Hi, the machine builders who buy our drives keep asking for a small motor to go with them, for packaging and pick-and-place axes. Many of those axes are vertical and must not drop when the power goes. So I'd like a compact servo motor with a holding brake, an absolute encoder and one M23 connector. It needs 0.46 N·m at stall, 1.33 N·m peak, 8000 rpm and 310 W, from our 480 V drive, in 40 °C air on a 200 x 200 x 6 mm aluminium plate. It should turn smoothly at crawling speed. The brake runs on 24 V and has to hold 1.4 N·m with the motor hot. Position must survive 3,000 turns with the power off, at 200,000 steps a turn or better, over our two-wire link.

It has to bolt onto existing machines: 40 j6 pilot, four 5.8 mm holes on a 63 mm circle, plain 9 j6 shaft 20 mm long with an M3 thread in its end. Our eight-pin quick-lock cable plugs in. Expect 200 N of belt pull at the middle of the shaft end, for 12,000 hours at full speed. Motors sit side by side at 65 mm centres with the cables leading forward or back. Keep it under 110 mm high over the connector, 190 mm behind the mounting face wherever the connector points, and 1.5 kg. Fitters want to point the cable forward, back or out to a side. Coolant splashes the body. The shaft exit is normally dry, but some customers will add a shaft seal later, and I don't want a second front end for them.

We'd build about 12,000 a year on our own winding, machining and assembly lines, and we can pay for tooling where that number earns it back. It's a middle-priced product: cost matters, but not at the expense of returns from the field. How it's made and who supplies what is up to you.

The designer's answer:

## What the ratings mean inside the motor

Full-speed torque is 310 W / 838 rad/s = 0.37 N·m, so stall sets the winding's heat. The belt's 200 N acts 10 mm in front of the mounting face and sets the front bearing. The brake must hold more than peak torque while hot, in a body narrow enough for 65 mm centres.

The 63 mm bolt circle fits a 55 mm square flange. The body behind it is also 55 mm across, with relieved corners. A relief radius of 5.3 mm clears an 8.5 mm M5 bolt head by about 1 mm all round.

## Layout choices

From the front: flange with bearing, stator and rotor, brake, rear plate with bearing, encoder under a cover, and the connector on top of that cover.

| Choice | Taken | Alternative | Why it loses |
|---|---|---|---|
| Body | Extruded tube between two end pieces | Die-cast pot | A core with 2° draft gains 3.3 mm a side over 94 mm; the wall at the flats is only 3.5 mm |
| Brake position | Between stator and rear bearing | Behind the rear bearing | Same total length, but the bearing span drops from 91 to about 66 mm and front load rises from 252 to 272 N |
| Brake type | Permanent magnet, ring spring | Spring-applied disc on a toothed hub | The toothed hub has play, which a vertical axis feels |
| Front bearing | 12 x 28 x 8 | 12 x 24 x 6 | About 2.9 kN rating: 3,200 h at 252 N |
| Fixed bearing | Rear | Front | Puts about 85 mm of aluminium-to-steel growth, 0.07 mm when hot, into a 0.15 mm brake gap |

## Torque from a 27 mm bore

Twelve teeth each carry one coil, which keeps the end turns short. The rotor has eight poles, so the supply reaches 533 Hz at full speed and the stack uses 0.35 mm sheets: 86 of them, 30.1 mm long.

A coil has 92 turns, and four in series make a phase. With an estimated 0.123 mWb through a hot coil, torque per ampere of crest current is 1.5 x 4 pole pairs x 368 turns x 0.123 mWb = 0.27 N·m. Stall then takes 1.2 A rms. A phase is 4 x 1.8 = 7.2 ohm cold, so the loss is 3 x 1.2² x 7.2 = 31 W cold and about 43 W hot. At 8000 rpm the same flux gives 186 V between phases, well under the supply.

Twelve teeth and eight poles cog every 15°. The magnets therefore form two rings set 7.5° apart, so that the main cogging of one opposes the other. Each 1.6 g magnet pulls outward with about 13 N at full speed. Glue can carry that, since over 109 mm² it is 0.12 MPa against several MPa for a structural epoxy, but a loose magnet would jam a 0.47 mm gap, so a 0.3 mm glass-fibre wrap backs it up.

## Holding the stator when aluminium grows

The heat leaves through the housing, so the stack is shrunk in. The fit is 0.057 to 0.163 mm tight. At 125 °C the housing outgrows the stack by 11e-6 x 48 x 105 = 0.055 mm, which leaves the loosest pair only 0.002 mm, too little to count on. At the 95 °C estimated for the housing it keeps about 0.017 mm; its grip above that has to be worked out before release. At 200 °C the housing opens by 0.20 mm, enough to slide in the tightest pair. A 2 mm pin also clocks the stack.

The price is hoop stress. The tightest fit is 0.34 % of strain, shared between housing and stack. The softer housing takes about two thirds, so the 2.2 mm corner walls see roughly 0.0034 x 2/3 x 70 GPa x 3.5/2.2 = 250 MPa, past the 170 MPa minimum yield of 6063-T6. The stack's outside needs closer limits, or the housing a stronger alloy; then this end of the fit has to be proved on real housings.

## Bearings, brake gap and the later seal

Front load is 200 x 114.8 / 91.1 = 252 N. With a 5.4 kN rating that gives 20,500 h on belt pull alone, and about 14,000 h with the wave washer's 75 N counted in cautiously. The rear bearing, a 608 with 52 N radial and the same thrust, lasts about 19,000 h.

The front bearing slides in its seat against the washer, and an O-ring keeps its outer ring from creeping. The seat runs on forward as a 28 mm pocket, 10.2 mm deep to a circlip, round a 12 mm journal. A 12 x 28 x 7 seal presses in there later.

The rear bearing is shimmed against a circlip and bonded. A shim in front of the brake's hub sets the 0.15 mm gap. The brake is a bought 2 N·m unit, 40 mm across. It is for holding, not for repeated stops from speed.

## Leads past a turning armature

The brake's radius is 20 mm and the housing's bore radius 24 mm. The phase leads run between them, held by a tongue of the stator's potting and then by sleeving, and pass through a window in the rear plate. The thermistor's leads have a window of their own. All power leads meet in a latching plug on the encoder's back. Loops of 45 to 65 mm let the cover be drawn back and the connector turn.

## Materials and processes

| Pieces | Material | Process | What it asks of the shape |
|---|---|---|---|
| Front flange, rear plate, rear cover | A380 | Die-cast, machined, painted | Draft, cored pockets, even walls |
| Housing | 6063-T6 | Extruded, sawn, bored, painted | One constant section; screw channels come free |
| Shaft | 42CrMo4 | Turned, keyways milled, seal journal induction-hardened, journal and seats ground | Diameters that step down from one collar |
| Stator sheet | M270-35A | Progressive die | One outline for all 86 |
| End caps | PPS-GF40 | Injection moulded | Straight pull, small draft |
| Rotor core | Sintered steel | Pressed, bore ground | One section, one tool for both cores |
| Wiring board | FR4, four layers | Etched, drilled | A ring that fits inside the potting |
| Label | PET | Die-cut | Rounded corners |

The dies and moulds are shared over 12,000 motors a year; whether that earns them back has to be worked out from tool quotes. Encoder, brake, connector, magnets and bearings are bought.

## Closing it up, and opening it again

1. Wind and pot the stator, then slide it into the hot housing from the rear, against a shoulder.
2. Build rotor, brake and rear plate together in the open, where the brake gap can be gauged.
3. Guide that group in between centres, since the magnets pull sideways. The stator's leads go through the windows first, which is slow handwork.
4. Fit the flange and pull everything together with four M3 x 105 screws. Press in the front bearing last.
5. Fit the encoder, plug in the wired cover and close it with four screws.

For service, those four screws and the plugs free the cover and expose the encoder. The brake needs the motor taken apart.

## Check against the brief

Two changes, to the brake (see the table) and to the stator's fit (see above), are still missing from the model that follows, and it can't be released without them.

| Target | Verdict |
|---|---|
| 0.46 / 1.33 N·m, 8000 rpm, 310 W | To be tested; rests on the estimated flux |
| 40 °C air on the plate | To be tested; estimate 120 °C in the winding, class H insulation |
| Smooth at crawling speed | To be tested |
| Brake 1.4 N·m hot | To be tested: 24 V unit rated 1.6 N·m at 100 °C, but beside a 120 °C winding it may run hotter |
| No drop when the power goes | Missed: after a power cut at speed the drive has to stop the axis first. A dead drive can't, so the brake must also be rated for emergency stops from 8000 rpm; the energy of rotor and falling load has to be worked out for it, and may ask for a longer brake |
| 3,000 turns, 200,000 steps | Met: 4096 turns, 262,144 steps |
| Flange, shaft | Met: 40 j6 pilot, four 5.8 mm holes on 63 mm, plain 9 j6 shaft 20 mm long with M3 thread |
| Drive link, connector | Not shown: two-wire DSL encoder and eight-pin M23 quick-lock are drawn, but protocol and pin order have to be checked against the client's drive and cable |
| 200 N for 12,000 h | To be tested: fatigue life is about 14,000 h at the worse bearing, but the grease's life at 95 °C is not proved |
| 65 mm centres, 110 mm high, 190 mm long | Met: 55 mm, 97 mm, and 172 mm with the connector turned back |
| 1.5 kg | Met: 1.35 kg |
| Cable forward, back or to a side | Met: 325° of swing; the stop blocks 35° round the other side |
| Coolant splash | To be tested; O-rings at every body joint |
| Later shaft seal | Met for fit, with pocket and journal in place. At 5 m/s seal makers ask for about 55 HRC, and 42CrMo4 as usually bought has about 35, so the journal is induction-hardened to 55 HRC and then ground, which adds an operation to every shaft; the lip's wear on it at 8000 rpm is to be tested |
| Middle price | Not costed; brake and encoder are bought complete, and their prices have to be added up with those of the made parts |

design.py (build123d, millimetres) builds the pieces and their assembly, and ends with product, the parts list, where each made piece names the folder of its shop programs. Its other words: bodies: what moves as one, the first standing still; joins: how the copies of a body hold; joints: a tree, each at 0 in the pose drawn; after: joints that move first; holds_by: the pair that keeps a setting, or hand, or load; flexible: thin and springy; stops: copies that meet at the end of a range; cables: drawn only; order: each copy with the way it comes from, and how far; show: about six seconds of the product at work; stands: false if it is held, hung or bolted down; mounted: what a wall, door or bench holds; in_place: wound, tied or threaded where it sits; yearly: how many are made in a year; spec: the ratings, loads, sizes and flows of such a product; drives: what moves each axis; tools: tool points with their payload; tolerances: datums, sizes and fits that matter, by piece. Part 1 of 3:

FILE: design.py
"""A piece on the shaft's axis is built with z along it, toward the rear, and y up.
A size named ..._AT is a distance behind the mounting face."""

import math

from build123d import *


def slope(degrees):
    return math.tan(math.radians(degrees))


def polar(radius, degrees):
    return radius * math.cos(math.radians(degrees)), radius * math.sin(math.radians(degrees))


# Outline of housing, rear plate and cover foot
FRAME = 55
AXIS_HEIGHT = FRAME / 2
LAND = 17  # half the width of each side, between the corner reliefs
RELIEF_R = 5.3  # room for the heads of the mounting bolts
FLUTE_Y, FLUTE_R, FLUTE_DEPTH = 8.1, 5.1, 1.8  # two flutes in each side; the underside is flat
EDGE_R = 0.5
DRAFT, CORE_DRAFT = 1, 2  # degrees on the die castings, outside and inside
CAST_R, POCKET_R, FLOOR_R = 1, 1.3, 0.7  # inside corners of the castings
LEAD_IN = 0.5

# Spigots and their O-rings, alike at the three joints
BORE = 48
SPIGOT_D, SPIGOT_L, SPIGOT_INSIDE_D = BORE - 0.03, 4.5, 42.8
SEAL_D, SEAL_CORD = 45, 1.5
SEAL_GROOVE_D, SEAL_GROOVE_W, SEAL_LAND = 45.7, 2, 1
SEAL_MIDDLE = SEAL_LAND + SEAL_GROOVE_W / 2
SOCKET_L = 5

# Screws and dowels through the lands
M3, M3_CLEAR, M3_PITCH = 3, 3.4, 0.5
M25, M25_CLEAR, M25_PITCH = 2.5, 2.9, 0.45
M2, M2_CLEAR, M2_PITCH = 2, 2.2, 0.4
TIE_OUT, TIE_ALONG, TIE_L, TIE_CHANNEL = 23.4, 13.8, 105, 3.6
TIE_HOLES = [(TIE_ALONG, TIE_OUT), (-TIE_ALONG, TIE_OUT), (-TIE_OUT, -TIE_ALONG), (TIE_OUT, -TIE_ALONG)]
TIE_SINK_D, TIE_SINK = 5.8, 3.5
COVER_OUT, COVER_ALONG, COVER_SCREW_L = 24.6, 14.3, 12
COVER_HOLES = [(COVER_OUT, COVER_ALONG), (-COVER_OUT, COVER_ALONG), (-COVER_ALONG, -COVER_OUT), (COVER_ALONG, -COVER_OUT)]
DOWEL_HOLE, DOWEL_D, DOWEL_CLEAR = (-9.8, -24.9), 2, 2.3
FRONT_DOWEL_L, REAR_DOWEL_L, DOWEL_OUT, DOWEL_ROOM = 8, 16, 3.5, 4
COVER_SPOT_D, COVER_SPOT = 6.4, 0.2  # spot faces, which keep the heads off the cast wall

# Front flange: IEC 60072 flange with through holes on a 63 circle and a 40 j6 pilot
FLANGE_T, FLANGE_CORNER_R = 9, 4
BOLT_CIRCLE, BOLT_HOLE = 63, 5.8
PILOT_D, PILOT_H, PILOT_LIMITS = 40, 2.1, [-0.005, 0.011]
# The front bearing floats, 0.4 each way, on an O-ring that keeps it from creeping. In front of it a 12 x 28 x 7 shaft seal
# can be pressed in as far as the circlip, where both its lips ride the 12 mm journal
FRONT_BEARING, FRONT_SEAT_D, FRONT_BEARING_AT, FRONT_FLOAT = (12, 28, 8), 28.02, 9.7, 0.4  # 6001 C3
G7_LIMITS = (0.007, 0.028)  # ISO 286, over the bearing's outside: the ring slides in its seat, and the seal's pocket lies within H8
COLLAR_AT = FRONT_BEARING_AT + FRONT_BEARING[2]
FRONT_CLIP = (29.4, 1.3, 1.2, 4.8, 2.9, 5.4)  # DIN 472 28: groove's diameter and width; the ring's thickness, lug, width and gap
FRONT_CLIP_END = FRONT_BEARING_AT - FRONT_FLOAT
CREEP_CORD, CREEP_GROOVE_D, CREEP_GROOVE_W, CREEP_AT = 1, 29.65, 1.4, 12.5
WAVE_D, WAVE_BORE, WAVE_T, WAVE_H = 27.6, 23, 0.45, 1.4  # 2 high when free, 60 N as fitted and more when hot
SHIM_T, FRONT_SHIM, REAR_SHIM, BRAKE_SHIM = 0.2, (20, 28), (16, 22), (10, 16)  # DIN 988, each picked from 0.1 to 0.5
FRONT_SHOULDER_AT = COLLAR_AT + WAVE_H + SHIM_T
FLANGE_HUB_D, FLANGE_HUB_END, FLANGE_HUB_HOLE, FLANGE_FLOOR = 34, 21, 22, 3
RIB_T = 2
CORE_PIN_D, CORE_PIN_L = 2.8, 6  # blind cores that keep the thick lands sound

# Housing and label
HOUSING_L, HOUSING_RAW_BORE = 94, 47
LABEL_L, LABEL_W, LABEL_R, LABEL_T, LABEL_AT = 35, 21, 2.5, 0.15, 76.5

# Stator: 12 teeth, needle-wound in lined slots and potted
TEETH, SHEETS, SHEET_T = 12, 86, 0.35
STACK_AT, STACK_L = 29.5, SHEETS * SHEET_T
STACK_END = STACK_AT + STACK_L
STATOR_D, STATOR_BORE = BORE + 0.1, 27  # shrunk into the housing
STATOR_LIMITS, STATOR_SEAT_FIT = [-0.03, 0.05], "JS7"  # on the sheet's outside and its seat; they keep the stack tight at 125 C
TOOTH_W, SHOE_BACK, YOKE_FACE, SLOT_OPENING = 3, 14.2, 21.4, 1.8
FIRST_TOOTH, HALF_SLOT = 60, 180 / TEETH
TOOTH_ANGLES = [FIRST_TOOTH + 2 * HALF_SLOT * k for k in range(TEETH)]
WELD_NOTCH_R, WELD_ANGLES = 0.8, (30, 150, 210, 330)
CLOCK_PIN_AT, CLOCK_PIN_L, CLOCK_PIN_TIP, CLOCK_PLAY = 56, 4, 23.2, 0.1  # a pin in the housing's underside runs in a notch of the stack
PEG_D, PEG_L, PEG_HOLE, PEGS = 1.3, 2.5, 1.4, [polar(22.2, a) for a in (90, 240, 300)]  # an end cap goes on one way only
LINER_T, LINER_OUT = 0.2, 3  # each slot liner is one sheet from tip to tip of the shoes, and stands 3 out of the stack
WEDGE_T, WEDGE_OUT = 0.25, 5  # a folded strip closes the slot, and its double stem parts the two phases in it
FRONT_CAP_D, REAR_CAP_D, CAP_WALL_H, CAP_POST_H, CAP_INSIDE, CAP_DRAFT = 46.2, 47.4, 6.6, 6, 13.7, 0.5
CROWN_R = 0.8  # the wire bends over this, above the liner's end
COIL_IN, COIL_OUT, NEEDLE_LANE = 14.9, YOKE_FACE - LINER_T, 1.3  # the 1 mm needle has this lane between two full coils
TURNS, WIRE_D, COIL_OHMS = 92, 0.315, 1.8  # 0.367 over the enamel: 63 % of the coil's 15.5 mm2, of which copper is 46 %
TERMINAL_W, TERMINAL_L, TERMINALS = 0.5, 6.5, [(22.3, -2), (22.3, 2)]  # square pins for a coil's start and end
TERMINAL_SEAT_D, TERMINAL_SINK = 0.65, 2.5  # only a pin's edges cut into its round seat
WRAP_D, WRAP_H, TAIL_D = 1.4, 1, 0.4  # the winder wraps each end round its pin
BOARD_UP, BOARD_T, BOARD_D, BOARD_BORE = 8.2, 1.6, 46.9, 27.4
BOARD_AT = STACK_END + BOARD_UP
BOARD_SEAT, BOARD_PEG_D, BOARD_NOTCH, BOARD_PEG_R, BOARD_PEG_ANGLES = (1.2, 3.5), 1.1, 1.3, 22.95, (15, 135, 285)
TERMINAL_HOLE, PHASE_HOLE, PHASE_PAD_R, PHASE_ANGLES = 0.95, 1.2, 19.3, {"A": 76, "B": 90, "C": 104}
THERMISTOR_D, THERMISTOR_L, THERMISTOR_X, THERMISTOR_END = 2, 5, 16.2, 1.5  # it lies across the end turn of the last coil, at the star point
THERMISTOR_HOLE, THERMISTOR_HOLE_Y, THERMISTOR_RISE_Y = 3, 4.3, 4.7
POTTING_FRONT, POTTING_REAR, COLLAR_T = 7.8, 11.6, 0.2  # beyond the stack; a paper collar lies between the terminals and the housing
TONGUE_ANGLES, TONGUE_ROOT_R, TONGUE_R, TONGUE_RISE, TONGUE_END = (38, 112), 15, 20.8, 4, 81  # the resin carries the leads past the turning armature

# Rotor: two rings of eight crowned magnets
POLES, STAGGER = 8, 7.5
CORE_D, CORE_BORE, CORE_L = 20.8, 12, 15
CORE_RIB_W, CORE_RIB_H, CORE_CHAMFER = 0.8, 0.5, 0.3
MAGNET_T, MAGNET_EDGE, MAGNET_ARC, GLUE = 2.3, 0.75, 40, 0.03
WRAP_BORE, WRAP_T = CORE_D + 2 * (GLUE + MAGNET_T), 0.3
CORE_KEY, CORE_KEY_SINK, CORE_KEYWAY = (4, 20), 2.5, 1.8  # DIN 6885 A
HUB_KEY, HUB_KEY_SINK, HUB_KEYWAY = (3, 10), 1.8, 1.4  # DIN 6885 A
KEYWAY_PLAY = 0.1  # in the sintered pieces; the retaining compound fills it

# Rear plate
PLATE_AT, PLATE_T = FLANGE_T + HOUSING_L, 9
PLATE_FACE_AT, PLATE_END_AT = PLATE_AT - SPIGOT_L, PLATE_AT + PLATE_T + SPIGOT_L
# The rear bearing is the fixed one, since the brake's gap depends on it: shimmed tight against its circlip, and bonded
REAR_BEARING, REAR_SEAT_D, REAR_BEARING_AT = (8, 22, 7), 22.02, 101.3  # 608 C3
REAR_BEARING_END = REAR_BEARING_AT + REAR_BEARING[2]
REAR_CLIP = (23, 1.1, 1, 4.2, 2.5, 5.1)  # DIN 472 22
REAR_CLIP_AT, REAR_SHOULDER_AT = REAR_BEARING_AT - REAR_CLIP[2], REAR_BEARING_END + SHIM_T
PLATE_WEB, PLATE_HUB_D, PLATE_HUB_HOLE, PLATE_HUB_AT, PLATE_HUB_FACE_D = 3.5, 27, 17, 111.5, 33
POWER_ANGLE, SENSOR_ANGLE = 90, 46  # the power leads and the thermistor's leads each have a way of their own
WINDOWS, WINDOW_LOW, WINDOW_HIGH, WINDOW_R = {POWER_ANGLE: 8, SENSOR_ANGLE: 4.5}, 14.8, 20.8, 1.5  # angle: width
BOSS_D = 6.2
PLATE_THREAD_L = 6.5
EARTH_HOLE, EARTH_ANGLE, EARTH_SPOT_D, EARTH_SCREW_L = (12.2, -12.2), -45, 7, 6

# Permanent-magnet holding brake, 24 V, a catalogue unit
BRAKE_D, BRAKE_BORE, BRAKE_L, BRAKE_SPIGOT_D, BRAKE_SPIGOT_L = 40, 17, 19.5, 21.98, 1.2
BRAKE_AT = PLATE_FACE_AT - BRAKE_L
POLE_RING, POLE_RING_L = (30, 33), 0.5  # the lining between the two poles
BRAKE_HOLES, BRAKE_SCREW_L, BRAKE_THREAD_L = [polar(17.5, a) for a in (22, 142, 255)], 8, 6  # it fits one way only
CHANNEL_FLOOR, CHANNEL_L = 17.6, 9  # the motor's leads dip through these to the windows
BRAKE_LEAD_HOLE, BRAKE_LEAD_Y, BRAKE_LEAD_DEPTH = 2.6, 15.8, 2
BRAKE_GAP, ARMATURE_T, ARMATURE_BORE = 0.15, 2.7, 20  # set by the shim in front of the hub; the brake closes over 0.3
ARMATURE_AT = BRAKE_AT - ARMATURE_T
HUB_D, HUB_L, HUB_BORE, HUB_FLANGE_D, HUB_FLANGE_T = 16, 12, 10, 32, 2.5
HUB_AT = ARMATURE_AT - BRAKE_GAP - HUB_FLANGE_T
RIVET_D, RIVET_L, RIVET_PLAY, RIVETS = 3, 1.5, 0.02, [polar(13, a) for a in (30, 150, 270)]

# Shaft: IEC 60072 end 9 j6 x 20, smooth, with an M3 hole
OUTPUT_D, OUTPUT_L, OUTPUT_THREAD_L, OUTPUT_LIMITS = 9, 20, 9, [-0.002, 0.007]
MARK_D, MARK_R, MARK_DEPTH = 1, 3, 0.3  # encoder zero, on the end face
BEARING_FIT, RELIEF = 0.005, 0.2  # k5 under the bearings; the cores and the brake's hub slip on and are bonded
K5_LIMITS = {12: (0.001, 0.009), 8: (0.001, 0.007)}  # ISO 286, over each bearing's bore; the rear ring's grip also keeps the brake's gap
JOURNAL_CLIP = (11.5, 1.1, 1, 3.3, 1.8, 1.7, 3.4, 3.3)  # DIN 471 12: groove's diameter and width; thickness, lug, width, plier hole, lug's width, gap
TAIL_CLIP = (7.6, 0.9, 0.8, 3.2, 1.5, 1.2, 2.4, 1.8)  # DIN 471 8
TAIL_GROOVE = (REAR_BEARING_END + TAIL_CLIP[2] - TAIL_CLIP[1], REAR_BEARING_END + TAIL_CLIP[2])
COLLAR_D, TAIL_AT, STEP_CHAMFER = 16, 112, 0.3
CONE_D, CONE_SMALL_D, CONE_L, TAIL_THREAD_L = 5.5, 4, 4.5, 7  # the encoder's 1:3 taper

# Encoder
ENCODER_D, ENCODER_AT, ENCODER_L, ENCODER_CAP_L = 36, 117.5, 27, 9
ENCODER_SHAFT_D, ENCODER_SCREW_L, ENCODER_SCREW_AT = 8, 35, 137
ENCODER_BOSS_D, ENCODER_BORE, FACE_HOLES, FACE_SCREW_L = 21, 3.2, [(0, 8), (0, -8)], 4
TETHER_T, TETHER_R, TETHER_SCREW_L = 0.3, 20.5, 6
TETHER_D, TETHER_BORE, TETHER_SLIT, TETHER_ARM_W = 32, 10, (24, 27), 4.8
TETHER_HOLES = [(TETHER_R, 0), (-TETHER_R, 0)]
ENCODER_END = ENCODER_AT + ENCODER_L
SOCKET_TOP, SOCKET_DEPTH, SENSOR_SOCKET_AT, SENSOR_RECESS = 13, 3.5, 123, (11, 7)
DATA_SOCKET_AT, DATA_SOCKET_UP, DATA_SOCKET = 140.5, 14.8, (7, 7, 4.4)  # on the cap's flat, open to the side
PLUG, PLUG_KEY, PLUG_PITCH, PLUG_GRIP = (5, 3, 5.5), 1.2, 2, 0.04
PLUG_OUT = PLUG[2] - SOCKET_DEPTH

# Six-pole plug between cover and motor, on the encoder's back; x across and y along the row of poles
POLE_ORDER, POLE_PITCH, POWER_UP, POWER_END, POWER_W, POWER_T = "DCBAGF", 3, -1.5, 12.4, 19.6, 5.5
POWER_MOUTH, POWER_NOSE, POWER_WALL, POWER_PLAY, POWER_KEY, POLE_HOLE, POLE_DEPTH = 4, 10, 0.9, 0.1, 1.2, 1.8, 3
EARS, EAR_D, EAR_T, EAR_SCREW_L = [(-7, -12), (-7, 12)], 4.6, 1.5, 5
LATCH_W, LATCH_T, LATCH_BARB, LATCH_AT = 2.5, 0.8, 0.5, 1

# Rear cover
COVER_AT, COVER_L, COVER_FOOT, COVER_WALL = PLATE_AT + PLATE_T, 43, 5.5, 2.4
COVER_D, COVER_DRAFT, COVER_END_R = 51.2, 2, 2.5
PAD_W, PAD_DRAFT, PAD_STOCK, PAD_EDGE_R, PAD_BLEND_R = 34.6, 0.8, 1, 2.6, 3
PAD_HOLE, PAD_THREAD_L = 16, 4.6
SCALLOP_D, SCALLOP_L = 5.5, 8.5  # they keep the cast wall off the heads of the spring plate's screws

# Connector: M23 x 1 quick-lock receptacle on a 28 mm flange; x from the swivel axis, z from the pad
SWIVEL_AT = 131.5
BASE_W, BASE_T, BASE_R, BASE_PITCH, BASE_POCKET_D, BASE_SCREW_L = 28, 4.2, 2, 22.6, 5.4, 8
BASE_CONE, BASE_CONE_TOP = (16.4, 14.6), 10.7
NECK_D, NECK_TOP, NECK_BORE, SWIVEL_D, SWIVEL_FOOT = 25.6, 13.6, 13, 20, 4
BASE_SEAL_D, SWIVEL_SEAL_D, SWIVEL_SEAL_Z, ELBOW_BORE = 19, 17.5, 10, 16
PLUG_HEIGHT, BARREL_D, BARREL_FRONT, BACK_R = 27.6, 26.6, -21.6, 14.2
SPINE_X, SPINE_W, SPINE_TOP = 11.3, 8, 42
HOOD_SCREW_L, HOOD_HOLE_L, HOOD_SINK_D, HOOD_SINK = 10, 14, 5, 2.6
SEAM_STEP, NECK_FLAT_W, NECK_FLAT_TOP, DIMPLE_X, DIMPLE_D = 0.3, 7, 24.5, -1.5, 4
SEAM = [(-13, NECK_TOP), (5.2, 33.8), (8.8, 33.8), (16, 40)]
BARREL_FLUTES = [(64, 1.4, 1), (46, 2.8, 5), (20, 2, 1), (0, 0.3, -1), (-38, 2.4, -12)]  # angle above the side, width, rear end
RIDGE_SWEEPS, SWEEP_W, SWEEP_Y = [((0.5, 38.9), (4.5, 40.9)), ((3, 37.9), (5.5, 39.4))], 0.6, (4.6, 6.6)  # the upper flutes turn up into the ridge
ARROW_X, ARROW_R, MARK_SINK = -18.2, 1.6, 0.3  # the mark that a quick-lock plug is lined up with
BACK_RIB_X, BACK_RIB_D, BACK_RIB_Z = 11, 1.4, (17.5, 34)
GASKET_W, GASKET_SINK, GASKET_SQUEEZE, GASKET_ROOM = 1.2, 0.7, 0.2, 0.4  # in the seam, all round the room for the leads
GROMMET_BORE, GROMMET_D, GROMMET_LOW, GROMMET_HIGH = 10, 15.6, -5, 5
WRENCH_FLAT_X, WRENCH_FLAT_L, WRENCH_SIZE = -10.8, 7.4, 25.2
NOSE_FRONT, NOSE_D, NOSE_BORE, NOSE_REAR, NOSE_SEAT_D = -40.6, 21.4, 19, -15, 21
THREAD_D, THREAD_FROM, THREAD_TURNS, LOCK_SLOTS, LOCK_SLOT_W, NOSE_RING_FROM = 23, -35.3, 9, 6, 3.8, -24.9
NOSE_STAKE_X, NOSE_STAKE, NOSE_STAKE_ANGLE = -23.3, 1.8, 40  # two dents in the ring, below its sides
INSERT_FRONT, SHROUD_FRONT, PIN_FRONT, PIN_REAR = -30, -39.5, -37.8, -18  # the live barrels end 3 inside the insert
EARTH_FRONT, EARTH_REAR, EARTH_SPRING_T, EARTH_SPRING_W = -39.3, -13, 0.4, 3  # earth makes first and breaks last, and is bonded to the shell
BEAD_X, BEAD_L, BEAD_H = -23, 1.5, 0.3  # beads hold the insert in the nose and the contacts in the insert
POWER_PINS = {"A": (-5.4, 0), "B": (-2.4, -4.5), "C": (2.4, -4.5), "D": (5.4, 0)}
SIGNAL_PINS = {"E": (4.5, 4.2), "F": (1.6, 5.8), "G": (-1.6, 5.8), "H": (-4.5, 4.2)}
POWER_PIN_D, SIGNAL_PIN_D, PIN_BARREL = 2, 1, 0.8
SWIVEL_RANGE, LUG_ARC, STOP_ANGLE = 325, 20, 90
STOP_ARC = 360 - SWIVEL_RANGE - LUG_ARC
SWIVEL_END = STOP_ANGLE - (STOP_ARC + LUG_ARC) / 2

# Leads, as (across, up) from the shaft
POWER_LEAD_D, BRAKE_LEAD_D, DATA_CABLE_D, DATA_LEAD_D, SENSOR_LEAD_D, LEAD_BEND = 1.3, 1, 1.9, 0.7, 0.8, 3.2  # the bend radius in diameters
OVER_BRAKE, IN_WINDOW, DIP = 22.3, 19.2, (92, 96.5)  # radii of the run from the stator, and the corners between them
IN_SLEEVING, SENSOR_PITCH = {"A": 1.5, "B": 0, "C": -1.5}, 0.9
POWER_SLEEVING, SENSOR_SLEEVING, SLEEVING_T, SLEEVING_END = (4.4, 1.4), (1.9, 1), 0.25, 102.3  # they keep the leads off the edges of the brake and the windows
IN_POCKET = {"C": (106.8, 164), "B": (108.2, 159.5), "A": (109.6, 155), "G": (111, 151), "F": (112.2, 147.5)}  # track in the rear plate, and angle where it leaves
POCKET_LOOM_R, LOOM_R, EARTH_ROUND = 19.4, 20.2, 207
NECK_PITCH, NECK_ACROSS, NECK_CLEAR = 1.4, 1.3, 34  # a row through the grommet, which ends at this height
DATA_LOOP_AT, DATA_ANGLES, DATA_RISE, DATA_SPLIT = 119.5, (134, 96), 2, (5.2, 0, 47)  # the data cable's service loop, and where its screen ends

UP = (Align.CENTER, Align.CENTER, Align.MIN)
DOWN = (Align.CENTER, Align.CENTER, Align.MAX)
FROM_FRONT, END_FOR_END = Rot(180, 0, 0), Rot(0, 180, 0)


def section(points, plane=Plane.XZ, rounded=(), radius=0):
    """A closed outline, with the corners named in rounded filleted; on the usual plane its points are (radius, z)."""
    with BuildSketch(plane) as outline:
        with BuildLine():
            Polyline(*points, close=True)
        make_face()
        if rounded:
            fillet([outline.vertices().sort_by_distance(Vector(*corner))[0] for corner in rounded], radius)
    return outline.sketch


def ring(bore, outside, start, end, lead_in=0):
    """The half section of a ring, with its bore chamfered at both ends if asked."""
    r, big = bore / 2, outside / 2
    inside = [(r + lead_in, end), (r, end - lead_in), (r, start + lead_in), (r + lead_in, start)] if lead_in else [(r, end), (r, start)]
    return section([(big, start), (big, end), *inside])


def spigot(root, way):
    """The outside of a spigot with its O-ring groove, from the root to the tip."""
    r, groove = SPIGOT_D / 2, SEAL_GROOVE_D / 2
    steps = [(r, 0), (r, SEAL_LAND), (groove, SEAL_LAND), (groove, SEAL_LAND + SEAL_GROOVE_W), (r, SEAL_LAND + SEAL_GROOVE_W),
             (r, SPIGOT_L - LEAD_IN), (r - LEAD_IN, SPIGOT_L)]
    return [(x, root + way * z) for x, z in steps]


def corners_of(outline):
    """The corners of a sketch, without the seams of its circles."""
    return [v for v in outline.vertices() if abs(v.Y) > 1e-6]


def drilled(places, d, depth, start=0, way=1):
    """Blind holes with the drill's point, along z, as solids to subtract."""
    with BuildPart(mode=Mode.PRIVATE) as hole:
        revolve(section([(0, start), (d / 2, start), (d / 2, start + way * depth), (0, start + way * (depth + 0.3 * d))]), Axis.Z)
    return [Pos(*place) * hole.part for place in places]


def tapped(places, d, pitch, depth, start=0, way=1):
    """Blind threads, with the core hole that goes on under them."""
    core, floor = (d - pitch) / 2, depth + 2 * pitch
    steps = [(0, 0), (d / 2, 0), (d / 2, depth), (core, depth), (core, floor), (0, floor + 0.6 * core)]
    with BuildPart(mode=Mode.PRIVATE) as hole:
        revolve(section([(r, start + way * z) for r, z in steps]), Axis.Z)
    return [Pos(*place) * hole.part for place in places]


def body_outline():
    """The fluted square with relieved corners that housing, rear plate and cover foot share."""
    with BuildSketch() as outline:
        Rectangle(FRAME, FRAME)
        with GridLocations(2 * LAND + FRAME, 2 * LAND + FRAME, 2, 2):
            RectangleRounded(FRAME, FRAME, RELIEF_R, mode=Mode.SUBTRACT)
        with GridLocations(FRAME + 2 * (FLUTE_R - FLUTE_DEPTH), 2 * FLUTE_Y, 2, 2):
            Circle(FLUTE_R, mode=Mode.SUBTRACT)
        fillet([v for v in outline.vertices() if max(abs(v.X), abs(v.Y)) > FRAME / 2 - 0.01], EDGE_R)
    return outline.sketch


def cored(outline, top, floor):
    """What a drafted core leaves in a casting: from its outline at the top down to a rounded floor."""
    with BuildPart(mode=Mode.PRIVATE) as pocket:
        extrude(outline, amount=top - floor, taper=CORE_DRAFT)
        fillet(pocket.edges().group_by(Axis.Z)[-1], FLOOR_R)
    return pocket.part.mirror(Plane.XY.offset(top / 2))


def core_pins(places, face, way):
    """Drafted blind holes in a joint face, under the next piece's lands; they start a little outside it."""
    r, lean = CORE_PIN_D / 2, slope(CORE_DRAFT)
    steps = [(0, -1), (r + lean, -1), (r - CORE_PIN_L * lean, CORE_PIN_L), (0, CORE_PIN_L)]
    with BuildPart(mode=Mode.PRIVATE) as pin:
        revolve(section([(x, face + way * z) for x, z in steps]), Axis.Z)
    return [Pos(*place) * pin.part for place in places]


# ---------------------------------------------------------------- Frame

def flange_cores():
    """Four pockets between hub, rim and ribs, and a blind core in each land that has no screw."""
    with BuildSketch() as pockets:
        Circle(SPIGOT_INSIDE_D / 2)
        Circle(FLANGE_HUB_D / 2 + LEAD_IN, mode=Mode.SUBTRACT)
        with PolarLocations(0, 2, 0, 180):
            Rectangle(FRAME, RIB_T, mode=Mode.SUBTRACT)
        fillet(pockets.vertices(), POCKET_R)
    return [*cored(pockets.sketch, FLANGE_T + SPIGOT_L + 1, FLANGE_FLOOR).solids(), *core_pins([(-x, -y) for x, y in TIE_HOLES], FLANGE_T, -1)]


def flange_grooves():
    """Diameter and ends of the two grooves in the bearing seat."""
    return [(FRONT_CLIP[0], (FRONT_CLIP_END - FRONT_CLIP[1], FRONT_CLIP_END)), (CREEP_GROOVE_D, (CREEP_AT - CREEP_GROOVE_W / 2, CREEP_AT + CREEP_GROOVE_W / 2))]


def make_front_flange():
    seat, hub = FRONT_SEAT_D / 2, FLANGE_HUB_D / 2
    with BuildPart() as flange:
        with BuildSketch(Plane.XY.offset(FLANGE_T)):
            RectangleRounded(FRAME, FRAME, FLANGE_CORNER_R)
        extrude(amount=-FLANGE_T, taper=DRAFT)
        revolve(section([(0, -PILOT_H), (PILOT_D / 2 - LEAD_IN, -PILOT_H), (PILOT_D / 2, LEAD_IN - PILOT_H), (PILOT_D / 2, 0), (0, 0)]), Axis.Z)
        # spigot and bearing hub
        revolve(section([(0, FLANGE_T), *spigot(FLANGE_T, 1), (hub, FLANGE_T + SPIGOT_L), (hub, FLANGE_HUB_END), (0, FLANGE_HUB_END)]), Axis.Z)
        add(flange_cores(), mode=Mode.SUBTRACT)
        # seal pocket and bearing seat, with the grooves for circlip and O-ring
        revolve(section([(0, -PILOT_H), (seat + LEAD_IN, -PILOT_H), (seat, LEAD_IN - PILOT_H), (seat, FRONT_SHOULDER_AT), (FLANGE_HUB_HOLE / 2, FRONT_SHOULDER_AT),
                         (FLANGE_HUB_HOLE / 2, FLANGE_HUB_END), (0, FLANGE_HUB_END)]), Axis.Z, mode=Mode.SUBTRACT)
        for d, ends in flange_grooves():
            revolve(ring(0, d, *ends), Axis.Z, mode=Mode.SUBTRACT)
        with PolarLocations(BOLT_CIRCLE / 2, 4, 45):
            Cylinder(BOLT_HOLE / 2, FLANGE_T, align=UP, mode=Mode.SUBTRACT)
        with Locations(*TIE_HOLES):
            Cylinder(M3_CLEAR / 2, FLANGE_T, align=UP, mode=Mode.SUBTRACT)
            Cylinder(TIE_SINK_D / 2, TIE_SINK, align=UP, mode=Mode.SUBTRACT)
        add(drilled([DOWEL_HOLE], DOWEL_D, FRONT_DOWEL_L - DOWEL_OUT + 1, FLANGE_T, -1), mode=Mode.SUBTRACT)
    return flange.part


def housing_profile():
    """The extruded section, with four channels for the tie screws."""
    with BuildSketch() as profile:
        add(body_outline())
        Circle(HOUSING_RAW_BORE / 2, mode=Mode.SUBTRACT)
        with Locations(*TIE_HOLES):
            Circle(TIE_CHANNEL / 2, mode=Mode.SUBTRACT)
    return profile.sketch


def housing_bores():
    """Mouth, depth and direction of the flange's socket, and of the stator's seat, which also takes the rear plate."""
    return [(0, SOCKET_L, 1), (HOUSING_L, PLATE_AT - STACK_AT, -1)]


def make_housing():
    r = BORE / 2
    with BuildPart() as housing:
        extrude(housing_profile(), amount=HOUSING_L)
        # the bores, and the holes for the dowels and the stator's pin
        for mouth, depth, way in housing_bores():
            steps = [(0, 0), (r + LEAD_IN, 0), (r, 2 * LEAD_IN), (r, depth), (0, depth)]
            revolve(section([(x, mouth + way * z) for x, z in steps]), Axis.Z, mode=Mode.SUBTRACT)
            add(drilled([DOWEL_HOLE], DOWEL_CLEAR, DOWEL_ROOM, mouth, way), mode=Mode.SUBTRACT)
        with Locations(Plane((0, 0, CLOCK_PIN_AT - FLANGE_T), z_dir=(0, -1, 0))):
            Cylinder(DOWEL_D / 2, FRAME, align=UP, mode=Mode.SUBTRACT)
    return housing.part


def plate_well(z, hub=True):
    """The cored pocket of the rear plate at a height z: bosses for the spring plate, and lower down the hub and the earth bridge."""
    lean = (PLATE_T + SPIGOT_L - z) * slope(CORE_DRAFT)
    with BuildSketch(Plane.XY.offset(z)) as well:
        Circle(SPIGOT_INSIDE_D / 2 - lean)
        with Locations(*TETHER_HOLES):
            Circle(BOSS_D / 2 + lean, mode=Mode.SUBTRACT)
        if hub:
            Circle(PLATE_HUB_D / 2 + lean, mode=Mode.SUBTRACT)
            with Locations(EARTH_HOLE):
                Rectangle(2 * BOSS_D, BOSS_D + 2 * lean, rotation=EARTH_ANGLE, mode=Mode.SUBTRACT)  # a bridge from hub to rim takes the earth screw
        fillet(corners_of(well), POCKET_R + LEAD_IN - lean)
    return well.sketch


def plate_pocket():
    """What the die cores out of the rear plate: the pocket, and the windows for the leads."""
    floor, step, top = PLATE_WEB - SPIGOT_L, PLATE_HUB_AT + LEAD_IN - PLATE_AT, PLATE_T + SPIGOT_L + 1
    with BuildPart(mode=Mode.PRIVATE) as pocket:
        loft([plate_well(step), plate_well(floor)], ruled=True)
        fillet(pocket.edges().group_by(Axis.Z)[0], FLOOR_R)
        loft([plate_well(top, hub=False), plate_well(step, hub=False)], ruled=True)
        with BuildSketch(Plane.XY.offset(floor + CAST_R)):
            for angle, width in WINDOWS.items():
                with PolarLocations((WINDOW_LOW + WINDOW_HIGH) / 2, 1, angle):
                    RectangleRounded(WINDOW_HIGH - WINDOW_LOW, width, WINDOW_R)
            Circle(WINDOW_HIGH, mode=Mode.INTERSECT)
        extrude(amount=-PLATE_WEB - CAST_R - 1, taper=CORE_DRAFT)
    return pocket.part


def plate_cores():
    x, y = DOWEL_HOLE
    return core_pins([(-x, y), (-x, -y), (x, -y)], 0, 1)


def plate_groove():
    return REAR_CLIP_AT - PLATE_AT, REAR_CLIP_AT + REAR_CLIP[1] - PLATE_AT


def make_rear_plate():
    face, end, seat = -SPIGOT_L, PLATE_T + SPIGOT_L, REAR_SEAT_D / 2
    shoulder, hub_end = REAR_SHOULDER_AT - PLATE_AT, PLATE_HUB_AT - PLATE_AT
    with BuildPart() as plate:
        extrude(body_outline(), amount=PLATE_T, taper=DRAFT)
        # a spigot on each side
        revolve(section([(0, face), *spigot(0, -1)[::-1], *spigot(PLATE_T, 1), (0, end)]), Axis.Z)
        add([plate_pocket(), *plate_cores()], mode=Mode.SUBTRACT)
        # bearing seat, which also centres the brake, and the faced end of the hub
        revolve(section([(0, face), (seat + LEAD_IN, face), (seat, face + LEAD_IN), (seat, shoulder), (PLATE_HUB_HOLE / 2, shoulder),
                         (PLATE_HUB_HOLE / 2, hub_end), (PLATE_HUB_FACE_D / 2, hub_end), (PLATE_HUB_FACE_D / 2, end), (0, end)]),
                Axis.Z, mode=Mode.SUBTRACT)
        revolve(ring(0, REAR_CLIP[0], *plate_groove()), Axis.Z, mode=Mode.SUBTRACT)  # for the circlip
        with Locations((*EARTH_HOLE, hub_end)):
            Cylinder(EARTH_SPOT_D / 2, end - hub_end, align=UP, mode=Mode.SUBTRACT)  # bare spot for the earth lug
        with Locations(*TIE_HOLES, *COVER_HOLES):
            Cylinder(M3 / 2, PLATE_T, align=UP, mode=Mode.SUBTRACT)
        with Locations(DOWEL_HOLE):
            Cylinder(DOWEL_D / 2, PLATE_T, align=UP, mode=Mode.SUBTRACT)
        # holes for the brake's screws, and threads for the earth lug and the encoder's spring plate
        with Locations(*[(*place, face) for place in BRAKE_HOLES]):
            Cylinder(M25_CLEAR / 2, PLATE_WEB + 1, align=UP, mode=Mode.SUBTRACT)
        add(tapped([EARTH_HOLE], M3, M3_PITCH, PLATE_THREAD_L, hub_end, -1), mode=Mode.SUBTRACT)
        add(tapped(TETHER_HOLES, M25, M25_PITCH, PLATE_THREAD_L, end, -1), mode=Mode.SUBTRACT)
    return plate.part


def cover_section(z):
    """The cup with its connector pad, as cast, z behind the foot's face."""
    radius, lean = COVER_D / 2 - z * slope(COVER_DRAFT), z * slope(PAD_DRAFT)
    with BuildSketch(Plane.XY.offset(z)) as outline:
        Circle(radius)
        Rectangle(PAD_W - 2 * lean, FRAME / 2 + PAD_STOCK - lean, align=(Align.CENTER, Align.MIN))
        corners = [v for v in outline.vertices() if v.Y > 1]
        fillet([v for v in corners if v.Y < radius], PAD_BLEND_R)
        fillet(outline.vertices().group_by(Axis.Y)[-1], PAD_EDGE_R)
    return outline.sketch


def cover_room(stock=0):
    """The inside of the cup, with a scallop at each side."""
    inside, roof, r = COVER_D / 2 - COVER_WALL, COVER_L - COVER_WALL, SCALLOP_D / 2
    steps = [(0, -stock), (r + (SCALLOP_L + stock) * slope(COVER_DRAFT), -stock), (r, SCALLOP_L), (0, SCALLOP_L)]
    with BuildPart(mode=Mode.PRIVATE) as scallop:
        revolve(section(steps, rounded=[(r, SCALLOP_L)], radius=FLOOR_R), Axis.Z)
    with BuildPart(mode=Mode.PRIVATE) as room:
        with BuildSketch(Plane.XY.offset(-stock)):
            Circle(inside + stock * slope(COVER_DRAFT))
        extrude(amount=roof + stock, taper=COVER_DRAFT)
        fillet(room.edges().group_by(Axis.Z)[-1], CAST_R)
        with Locations(*TETHER_HOLES):
            add(scallop.part)
    return room.part


def cover_casting(stock=0):
    """The cover before it is machined; stock stands on the foot's face."""
    with BuildPart(mode=Mode.PRIVATE) as casting:
        loft([cover_section(-stock), cover_section(COVER_L)], ruled=True)
        fillet(casting.edges().group_by(Axis.Z)[-1], COVER_END_R)
        with BuildSketch(Plane.XY.offset(-stock)):
            add(body_outline())
            with Locations((0, LAND + RELIEF_R)):
                Rectangle(FRAME, FRAME, align=(Align.CENTER, Align.MIN), mode=Mode.SUBTRACT)
        extrude(amount=COVER_FOOT + stock, taper=DRAFT)
        add(cover_room(stock), mode=Mode.SUBTRACT)
    return casting.part


def make_rear_cover():
    r, swivel = BORE / 2, SWIVEL_AT - COVER_AT
    pad = Plane((0, FRAME / 2, swivel), x_dir=(1, 0, 0), z_dir=(0, 1, 0))
    with BuildPart() as cover:
        add(cover_casting())
        split(bisect_by=pad, keep=Keep.BOTTOM)
        revolve(section([(0, 0), (r + LEAD_IN, 0), (r, 2 * LEAD_IN), (r, SOCKET_L), (0, SOCKET_L)]), Axis.Z, mode=Mode.SUBTRACT)
        with Locations(*COVER_HOLES):
            Cylinder(M3_CLEAR / 2, COVER_FOOT, align=UP, mode=Mode.SUBTRACT)
            with Locations((0, 0, COVER_FOOT - COVER_SPOT)):
                Cylinder(COVER_SPOT_D / 2, COVER_L, align=UP, mode=Mode.SUBTRACT)
        add(drilled([DOWEL_HOLE], DOWEL_CLEAR, DOWEL_ROOM), mode=Mode.SUBTRACT)
        # the way up into the connector, and the threads for its base
        with Locations(pad):
            Cone(PAD_HOLE / 2, PAD_HOLE / 2 + LEAD_IN, LEAD_IN, align=DOWN, mode=Mode.SUBTRACT)
            Cylinder(PAD_HOLE / 2, FRAME / 2 - ENCODER_D / 2, align=DOWN, mode=Mode.SUBTRACT)
        add([pad * hole for hole in tapped(base_holes(), M25, M25_PITCH, PAD_THREAD_L, 0, -1)], mode=Mode.SUBTRACT)
    return cover.part


def make_label():
    with BuildPart() as label:
        with BuildSketch():
            RectangleRounded(LABEL_L, LABEL_W, LABEL_R)
        extrude(amount=LABEL_T)
    return label.part


# ---------------------------------------------------------------- Stator

def turn(place, degrees):
    """A place in plan, turned about the axis."""
    return polar(math.hypot(*place), degrees + math.degrees(math.atan2(place[1], place[0])))


def slot_side(inset=0, mouth=STATOR_BORE / 2 - 1):
    """Half a slot, about +x: its opening, the back of a shoe, the tooth's flank, and the yoke as far as the slot's corner."""
    gap, back, flank, yoke, half = SLOT_OPENING / 2 - inset, SHOE_BACK + inset, TOOTH_W / 2 + inset, YOKE_FACE - inset, math.radians(HALF_SLOT)
    tip = (back * math.sin(half) - gap) / math.cos(half)
    return [(mouth, gap), *(turn((x, -y), HALF_SLOT) for x, y in ((back, tip), (back, flank), (yoke, flank))), (yoke / math.cos(half), 0)]


def both_sides(side):
    return side + [(x, -y) for x, y in side[::-1] if y]


def stator_outline():
    with BuildSketch() as outline:
        Circle(STATOR_D / 2)
        Circle(STATOR_BORE / 2, mode=Mode.SUBTRACT)
        with PolarLocations(0, TEETH, FIRST_TOOTH + HALF_SLOT):
            add(section(both_sides(slot_side()), Plane.XY), mode=Mode.SUBTRACT)
        with Locations(*[polar(STATOR_D / 2, a) for a in WELD_ANGLES]):
            Circle(WELD_NOTCH_R, mode=Mode.SUBTRACT)  # the stack is lined up and welded in these
        with Locations((0, CLOCK_PLAY - CLOCK_PIN_TIP)):
            RectangleRounded(DOWEL_D + CLOCK_PLAY, CLOCK_PIN_L, 0.2, align=(Align.CENTER, Align.MAX), mode=Mode.SUBTRACT)
        with Locations(*PEGS):
            Circle(PEG_HOLE / 2, mode=Mode.SUBTRACT)
    return outline.sketch


def make_stator_sheet():
    with BuildPart() as sheet:
        extrude(stator_outline(), amount=SHEET_T)
    return sheet.part


def end_cap(d):
    """One moulding covers an end of the stack, at z = 0: a wall on the yoke, and on each tooth a crowned pad with a post, between which the coil lies."""
    top, half = LINER_OUT + CROWN_R, TOOTH_W / 2
    pad = [(-half, 0), (half, 0), (half, top), (-half, top)]
    with BuildPart(mode=Mode.PRIVATE) as tooth:
        extrude(section(pad, Plane.YZ.offset(CAP_INSIDE), pad[2:], CROWN_R), amount=YOKE_FACE + LEAD_IN - CAP_INSIDE, dir=(1, 0, 0))
        with BuildSketch(Plane.XY.offset(LINER_OUT)):
            with Locations(((CAP_INSIDE + COIL_IN) / 2, 0)):
                Rectangle(COIL_IN - CAP_INSIDE, TOOTH_W)
        extrude(amount=CAP_POST_H - LINER_OUT, taper=CAP_DRAFT)
    with BuildPart(mode=Mode.PRIVATE) as cap:
        for start, end, draft in ((0, LINER_OUT, 0), (LINER_OUT, CAP_WALL_H, CAP_DRAFT)):
            with BuildSketch(Plane.XY.offset(start)):
                Circle(d / 2)
            extrude(amount=end - start, taper=draft)
            with BuildSketch(Plane.XY.offset(start)):
                RegularPolygon(YOKE_FACE, TEETH, major_radius=False, rotation=FIRST_TOOTH + HALF_SLOT)
            extrude(amount=end - start, taper=-draft, mode=Mode.SUBTRACT)
        with PolarLocations(0, TEETH, FIRST_TOOTH):
            add(tooth.part)
        with Locations(*PEGS):
            Cone(PEG_D / 2 - 0.1, PEG_D / 2, PEG_L, align=DOWN)
    return cap.part


def make_front_end_cap():
    with BuildPart() as cap:
        add(end_cap(FRONT_CAP_D))
    return cap.part


def terminals(tooth):
    """Where the pins for the start and the end of that tooth's coil stand."""
    return [turn(place, TOOTH_ANGLES[tooth]) for place in TERMINALS]


ALL_TERMINALS = [place for tooth in range(TEETH) for place in terminals(tooth)]
BOARD_PEGS = [polar(BOARD_PEG_R, a) for a in BOARD_PEG_ANGLES]
THERMISTOR_HOLE_AT = turn((THERMISTOR_X, THERMISTOR_HOLE_Y), TOOTH_ANGLES[-1])


def make_rear_end_cap():
    """It also carries the terminal pins, and three pegged seats for the board."""
    with BuildPart() as cap:
        add(end_cap(REAR_CAP_D))
        with BuildSketch(Plane.XY.offset(CAP_WALL_H)):
            for angle in BOARD_PEG_ANGLES:
                with PolarLocations(BOARD_PEG_R, 1, angle):
                    SlotOverall(*BOARD_SEAT[::-1], rotation=90)
        extrude(amount=BOARD_UP - CAP_WALL_H, taper=CAP_DRAFT)
        with Locations(*[(*place, BOARD_UP) for place in BOARD_PEGS]):
            Cone(BOARD_PEG_D / 2, BOARD_PEG_D / 2 - 0.1, BOARD_T, align=UP)
        with Locations(*[(*place, CAP_WALL_H) for place in ALL_TERMINALS]):
            Cylinder(TERMINAL_SEAT_D / 2, TERMINAL_SINK, align=DOWN, mode=Mode.SUBTRACT)
    return cap.part


def make_terminal_pin():
    with BuildPart() as pin:
        Box(TERMINAL_W, TERMINAL_W, TERMINAL_L, align=UP)
        chamfer(pin.edges().filter_by(Axis.Z, reverse=True), 0.15)
    return pin.part


def make_slot_liner():
    """About +x, the middle of the stack at z = 0."""
    with BuildPart() as liner:
        with BuildSketch():
            add(section(both_sides(slot_side(mouth=CAP_INSIDE - LINER_T / 2)), Plane.XY))
            add(section(both_sides(slot_side(LINER_T)), Plane.XY), mode=Mode.SUBTRACT)
        extrude(amount=STACK_L / 2 + LINER_OUT, both=True)
    return liner.part


def make_slot_wedge():
    """Its wings lap the liner on both shoes, under the coils, and its stem reaches the liner in the slot's corner."""
    back, flank, half = SHOE_BACK + LINER_T, TOOTH_W / 2 + LINER_T, math.radians(HALF_SLOT)
    on_stem = lambda x: ((x - WEDGE_T * math.sin(half)) / math.cos(half), WEDGE_T)
    wing = [turn((x, -flank), HALF_SLOT) for x in (back, back + WEDGE_T)]
    with BuildPart() as wedge:
        extrude(section(both_sides([(back / math.cos(half), 0), *wing, on_stem(back + WEDGE_T), on_stem(COIL_OUT)]), Plane.XY), amount=STACK_L / 2 + WEDGE_OUT, both=True)
    return wedge.part


def coil_build(x):
    """How high the turns lie, that far out along the tooth: up to the needle's lane."""
    return x * slope(HALF_SLOT) - NEEDLE_LANE / 2 / math.cos(math.radians(HALF_SLOT)) - TOOTH_W / 2 - LINER_T


def make_coil():
    """One tooth's winding, along +x, the middle of the stack at z = 0."""
    wide, long, wrap = TOOTH_W + 2 * LINER_T, STACK_L + 2 * (LINER_OUT + CROWN_R), STACK_L / 2 + CAP_WALL_H
    with BuildPart() as coil:
        for x in (COIL_IN, COIL_OUT):
            with BuildSketch(Plane.YZ.offset(x)):
                RectangleRounded(wide + 2 * coil_build(x), long + 2 * coil_build(x), CROWN_R + coil_build(x))
        loft(ruled=True)
        with BuildSketch(Plane.YZ):
            RectangleRounded(wide, long, CROWN_R)
        extrude(amount=STATOR_D / 2, mode=Mode.SUBTRACT)
        with Locations(*[(*place, wrap) for place in TERMINALS]):
            Box(2 * WRAP_D, TAIL_D, TAIL_D, align=(Align.MAX, Align.CENTER, Align.MIN))
            Cylinder(WRAP_D / 2, WRAP_H, align=UP)
            Box(TERMINAL_W, TERMINAL_W, WRAP_H, align=UP, mode=Mode.SUBTRACT)
    return coil.part


def make_wiring_board():
    with BuildPart() as board:
        with BuildSketch():
            Circle(BOARD_D / 2)
            Circle(BOARD_BORE / 2, mode=Mode.SUBTRACT)
            with Locations(*BOARD_PEGS):
                Circle(BOARD_NOTCH / 2, mode=Mode.SUBTRACT)
            with Locations(*ALL_TERMINALS):
                Circle(TERMINAL_HOLE / 2, mode=Mode.SUBTRACT)
            with Locations(*[polar(PHASE_PAD_R, a) for a in PHASE_ANGLES.values()]):
                Circle(PHASE_HOLE / 2, mode=Mode.SUBTRACT)
            with Locations(THERMISTOR_HOLE_AT):
                Circle(THERMISTOR_HOLE / 2, mode=Mode.SUBTRACT)
        extrude(amount=BOARD_T)
    return board.part


THERMISTOR_UP = LINER_OUT + CROWN_R + coil_build(THERMISTOR_X) + THERMISTOR_D / 2 / math.cos(math.radians(HALF_SLOT))


def make_thermistor():
    with BuildPart() as bead:
        Cylinder(THERMISTOR_D / 2, THERMISTOR_L, align=DOWN)
        fillet(bead.edges().group_by(Axis.Z)[0], 0.4 * THERMISTOR_D)
    return bead.part


def make_stator_collar():
    return make_tube(REAR_CAP_D, REAR_CAP_D + 2 * COLLAR_T, POTTING_REAR)


# Places within the stator, from the front of its stack
SLOT_PLACES = [Pos(0, 0, STACK_L / 2) * Rot(0, 0, a + HALF_SLOT) for a in TOOTH_ANGLES]
COIL_PLACES = [Pos(0, 0, STACK_L / 2) * Rot(0, 0, a) for a in TOOTH_ANGLES]
PIN_PLACES = [Rot(0, 0, a) * Pos(*place, STACK_L + CAP_WALL_H - TERMINAL_SINK) for a in TOOTH_ANGLES for place in TERMINALS]
THERMISTOR_PLACE = Rot(0, 0, TOOTH_ANGLES[-1]) * Pos(THERMISTOR_X, THERMISTOR_END, STACK_L + THERMISTOR_UP) * Rot(-90, 0, 0)


def phase_start(pin):
    """A phase lead's corners (x, across, up), off the board in an S to the end of the resin."""
    pad, entry, bend = polar(PHASE_PAD_R, PHASE_ANGLES[pin]), (IN_SLEEVING[pin], OVER_BRAKE), (LEAD_BEND + 0.1) * POWER_LEAD_D
    aside, start = math.dist(pad, entry), BOARD_AT + BOARD_T
    angle = math.degrees(math.acos(1 - aside / (2 * bend)))
    first = start + bend * slope(angle / 2)
    return [(start, *pad), (first, *pad), (first + aside / slope(angle), *entry), (TONGUE_END, *entry)]


def sensor_start(side):
    """A thermistor lead's corners, through the board and out to the end of the resin."""
    aside = side * SENSOR_PITCH / 2
    x, high = STACK_END + THERMISTOR_UP - aside, STACK_END + POTTING_REAR + 1
    end, rise = (turn((THERMISTOR_X, y), TOOTH_ANGLES[-1]) for y in (THERMISTOR_END, THERMISTOR_RISE_Y + aside))
    entry = turn((OVER_BRAKE, aside), SENSOR_ANGLE)
    return [(x, *end), (x, *rise), (high, *rise), (high, *entry), (TONGUE_END, *entry)]


def cast_in(d, corners):
    """The room that a lead takes up in the resin."""
    way = [Vector(across, up, x - STACK_AT) for x, across, up in corners]
    with BuildPart(mode=Mode.PRIVATE) as room:
        with BuildLine():
            FilletPolyline(*way[:-1], way[-1] + Vector(0, 0, 1), radius=LEAD_BEND * d)
        with BuildSketch(Plane(way[0], z_dir=way[1] - way[0])):
            Circle(d / 2 + GLUE)
        sweep()
    return room.part

def make_potting():
    """Resin, drawn in under vacuum round a mandrel: it fills the slots, and covers end turns, thermistor, pins and board."""
    bore, end, outside, (first, last) = STATOR_BORE / 2, STACK_L + POTTING_REAR, REAR_CAP_D / 2 + COLLAR_T, TONGUE_ANGLES
    wall, rear_wall = FRONT_CAP_D / 2 - LEAD_IN, REAR_CAP_D / 2 - LEAD_IN
    liner, wedge, coil, pin = make_slot_liner(), make_slot_wedge(), make_coil(), make_terminal_pin()
    with BuildPart() as potting:
        revolve(section([(bore, -POTTING_FRONT), (wall, -POTTING_FRONT), (wall, 0), (rear_wall, STACK_L), (rear_wall, STACK_L + CAP_WALL_H),
                         (REAR_CAP_D / 2, STACK_L + CAP_WALL_H), (REAR_CAP_D / 2, end), (bore, end)]), Axis.Z)
        tongue = [(TONGUE_ROOT_R, end), (outside, end), (outside, TONGUE_END - STACK_AT), (TONGUE_R + LEAD_IN, TONGUE_END - STACK_AT),
                  (TONGUE_R, TONGUE_END - STACK_AT - LEAD_IN), (TONGUE_R, end + TONGUE_RISE)]
        revolve(Rot(0, 0, first) * section(tongue), Axis.Z, last - first)
        extrude(stator_outline(), amount=STACK_L, mode=Mode.SUBTRACT)
        for inside in ([END_FOR_END * make_front_end_cap(), Pos(0, 0, STACK_L) * make_rear_end_cap()], [place * liner for place in SLOT_PLACES],
                       [place * wedge for place in SLOT_PLACES], [place * coil for place in COIL_PLACES], [place * pin for place in PIN_PLACES],
                       [Pos(0, 0, STACK_L + BOARD_UP) * make_wiring_board(), THERMISTOR_PLACE * make_thermistor()],
                       [cast_in(POWER_LEAD_D, phase_start(name)) for name in PHASE_ANGLES], [cast_in(SENSOR_LEAD_D, sensor_start(side)) for side in (-1, 1)]):
            add(inside, mode=Mode.SUBTRACT)
    return potting.solids().sort_by(SortBy.VOLUME)[-1]


# ---------------------------------------------------------------- Rotor

def shaft_front():
    """The shaft's outline as (radius, z), from the output end to the collar."""
    r, journal, seat = OUTPUT_D / 2, FRONT_BEARING[0] / 2, (FRONT_BEARING[0] + BEARING_FIT) / 2
    floor, groove, c = JOURNAL_CLIP[0] / 2, FRONT_BEARING_AT - JOURNAL_CLIP[1], STEP_CHAMFER
    return [(r - LEAD_IN, -OUTPUT_L), (r, LEAD_IN - OUTPUT_L), (r, 0), (journal - LEAD_IN, 0), (journal, 2 * LEAD_IN), (journal, groove),
            (floor, groove), (floor, FRONT_BEARING_AT), (seat, FRONT_BEARING_AT), (seat, COLLAR_AT), (COLLAR_D / 2 - c, COLLAR_AT), (COLLAR_D / 2, COLLAR_AT + c)]


def shaft_seats():
    """Behind the collar: diameter, start and end of the seats for the cores, the brake hub and the rear bearing."""
    return [(CORE_BORE - GLUE, STACK_AT, STACK_AT + 2 * CORE_L), (HUB_BORE - GLUE, HUB_AT - SHIM_T, HUB_AT + HUB_L),
            (REAR_BEARING[0] + BEARING_FIT, REAR_BEARING_AT, TAIL_AT)]


def shaft_rear():
    """The shaft's outline from the collar to the tail: each seat is followed by a lead-in and a relieved length."""
    c, points, shoulder = STEP_CHAMFER, [], COLLAR_D / 2
    for d, start, end in shaft_seats():
        points += [(shoulder, start), (d / 2, start)]
        shoulder = round(d) / 2 - RELIEF / 2
        points += [(d / 2, end), (shoulder, end + c)] if end < TAIL_AT else [(d / 2, end - c), (d / 2 - c, end)]
    return points


def keyways():
    """Width, length, middle and floor radius of the two keyways."""
    return [(*CORE_KEY, STACK_AT + CORE_L, CORE_BORE / 2 - CORE_KEY_SINK), (*HUB_KEY, HUB_AT + HUB_L / 2, HUB_BORE / 2 - HUB_KEY_SINK)]


def make_shaft():
    with BuildPart() as shaft:
        revolve(section([(0, -OUTPUT_L), *shaft_front(), *shaft_rear(), (CONE_D / 2, TAIL_AT), (CONE_SMALL_D / 2, TAIL_AT - CONE_L), (0, TAIL_AT - CONE_L)]), Axis.Z)
        # the tail's circlip groove, the thread at each end, the zero mark and the keyways
        revolve(ring(TAIL_CLIP[0], COLLAR_D, *TAIL_GROOVE), Axis.Z, mode=Mode.SUBTRACT)
        add(tapped([(0, 0)], M3, M3_PITCH, OUTPUT_THREAD_L, -OUTPUT_L), mode=Mode.SUBTRACT)
        with Locations((0, 0, -OUTPUT_L)):
            Cone(M3 / 2 + STEP_CHAMFER, M3 / 2, STEP_CHAMFER, align=UP, mode=Mode.SUBTRACT)
        add(tapped([(0, 0)], M3, M3_PITCH, TAIL_THREAD_L, TAIL_AT - CONE_L, -1), mode=Mode.SUBTRACT)
        add(drilled([(0, MARK_R)], MARK_D, MARK_DEPTH, -OUTPUT_L), mode=Mode.SUBTRACT)
        for width, length, middle, floor in keyways():
            with BuildSketch(Plane((0, floor, middle), x_dir=(0, 0, 1), z_dir=(0, 1, 0))):
                SlotOverall(length, width)
            extrude(amount=width, mode=Mode.SUBTRACT)
    return shaft.part


def core_outline(bore=CORE_BORE):
    """The ribs stand half the stagger off the keyway, so that a core turned end for end gives the second ring its angle."""
    with BuildSketch() as outline:
        Circle(CORE_D / 2)
        with PolarLocations(CORE_D / 2, POLES, 180 / POLES + STAGGER / 2):
            RectangleRounded(2 * CORE_RIB_H, CORE_RIB_W, 0.3)
        Circle(bore / 2, mode=Mode.SUBTRACT)
        RectangleRounded(CORE_KEY[0] + KEYWAY_PLAY, CORE_BORE / 2 + CORE_KEYWAY, 0.15, align=(Align.CENTER, Align.MIN), mode=Mode.SUBTRACT)
    return outline.sketch


def bore_lead_ins(bore, length):
    """The chamfer at each end of a sintered bore, which ends in a small flat for the punch."""
    r, c = bore / 2 + 0.1, CORE_CHAMFER
    return [section([(0, z), (r + c, z), (r, z + way * c), (0, z + way * c)]) for z, way in ((0, 1), (length, -1))]


def make_rotor_core():
    with BuildPart() as core:
        extrude(core_outline(), amount=CORE_L)
        for lead_in in bore_lead_ins(CORE_BORE, CORE_L):
            revolve(lead_in, Axis.Z, mode=Mode.SUBTRACT)
    return core.part


def make_magnet():
    inner, half = CORE_D / 2 + GLUE, MAGNET_ARC / 2
    with BuildPart() as magnet:
        with BuildSketch():
            with BuildLine():
                back = ThreePointArc(polar(inner, -half), (inner, 0), polar(inner, half))
                crown = ThreePointArc(polar(inner + MAGNET_EDGE, -half), (inner + MAGNET_T, 0), polar(inner + MAGNET_EDGE, half))
                Line(back @ 0, crown @ 0)
                Line(back @ 1, crown @ 1)
            make_face()
        extrude(amount=CORE_L)
    return magnet.part


def make_tube(bore, outside, length, lead_in=0):
    with BuildPart() as tube:
        revolve(ring(bore, outside, 0, length, lead_in), Axis.Z)
    return tube.part


def make_magnet_wrap():
    return make_tube(WRAP_BORE, WRAP_BORE + 2 * WRAP_T, 2 * CORE_L)


# ---------------------------------------------------------------- Brake

def make_brake_body():
    """Two poles with the magnet and the potted coil between them, from the pole faces at z = 0."""
    r, bore, spigot_r, end, c = BRAKE_D / 2, BRAKE_BORE / 2, BRAKE_SPIGOT_D / 2, BRAKE_L + BRAKE_SPIGOT_L, STEP_CHAMFER
    with BuildPart() as body:
        revolve(section([(bore + LEAD_IN, 0), (r - c, 0), (r, c), (r, BRAKE_L - c), (r - c, BRAKE_L), (spigot_r, BRAKE_L), (spigot_r, end - c), (spigot_r - c, end),
                         (bore, end), (bore, LEAD_IN)]), Axis.Z)
        revolve(ring(*POLE_RING, 0, POLE_RING_L), Axis.Z, mode=Mode.SUBTRACT)
        with BuildSketch(Plane.XY.offset(BRAKE_L)):
            for angle, width in WINDOWS.items():
                with PolarLocations(CHANNEL_FLOOR, 1, angle):
                    RectangleRounded(r, width, 1, align=(Align.MIN, Align.CENTER))
        extrude(amount=-CHANNEL_L, mode=Mode.SUBTRACT)
        with Locations((0, BRAKE_LEAD_Y, BRAKE_L)):
            Cylinder(BRAKE_LEAD_HOLE / 2, BRAKE_LEAD_DEPTH, align=DOWN, mode=Mode.SUBTRACT)
        add(tapped(BRAKE_HOLES, M25, M25_PITCH, BRAKE_THREAD_L, BRAKE_L, -1), mode=Mode.SUBTRACT)
    return body.part


def make_brake_armature():
    with BuildPart() as armature:
        revolve(ring(ARMATURE_BORE, BRAKE_D, 0, ARMATURE_T), Axis.Z)
        with Locations(*RIVETS):
            Cylinder((RIVET_D + RIVET_PLAY) / 2, RIVET_L + BRAKE_GAP, align=UP, mode=Mode.SUBTRACT)
    return armature.part


def make_brake_hub():
    with BuildPart() as hub:
        revolve(ring(HUB_BORE, HUB_D, 0, HUB_L, STEP_CHAMFER), Axis.Z)
        revolve(ring(HUB_D, HUB_FLANGE_D, 0, HUB_FLANGE_T), Axis.Z)
        chamfer(hub.edges().group_by(Axis.Z)[-1].sort_by(SortBy.RADIUS)[-1], LEAD_IN)
        Box(HUB_KEY[0] + KEYWAY_PLAY, HUB_BORE / 2 + HUB_KEYWAY, HUB_L, align=(Align.CENTER, Align.MIN, Align.MIN), mode=Mode.SUBTRACT)
        with Locations(*[(*place, HUB_FLANGE_T) for place in RIVETS]):
            Cylinder(RIVET_D / 2, RIVET_L, align=UP)
    return hub.part


# ---------------------------------------------------------------- Encoder

def plug_outline(grip=0):
    """A two-pole plug with a key on one side."""
    with BuildSketch() as outline:
        Rectangle(PLUG[0] + grip, PLUG[1] + grip)
        with Locations((0, PLUG[1] / 2)):
            Rectangle(PLUG_KEY, PLUG_KEY)
    return outline.sketch
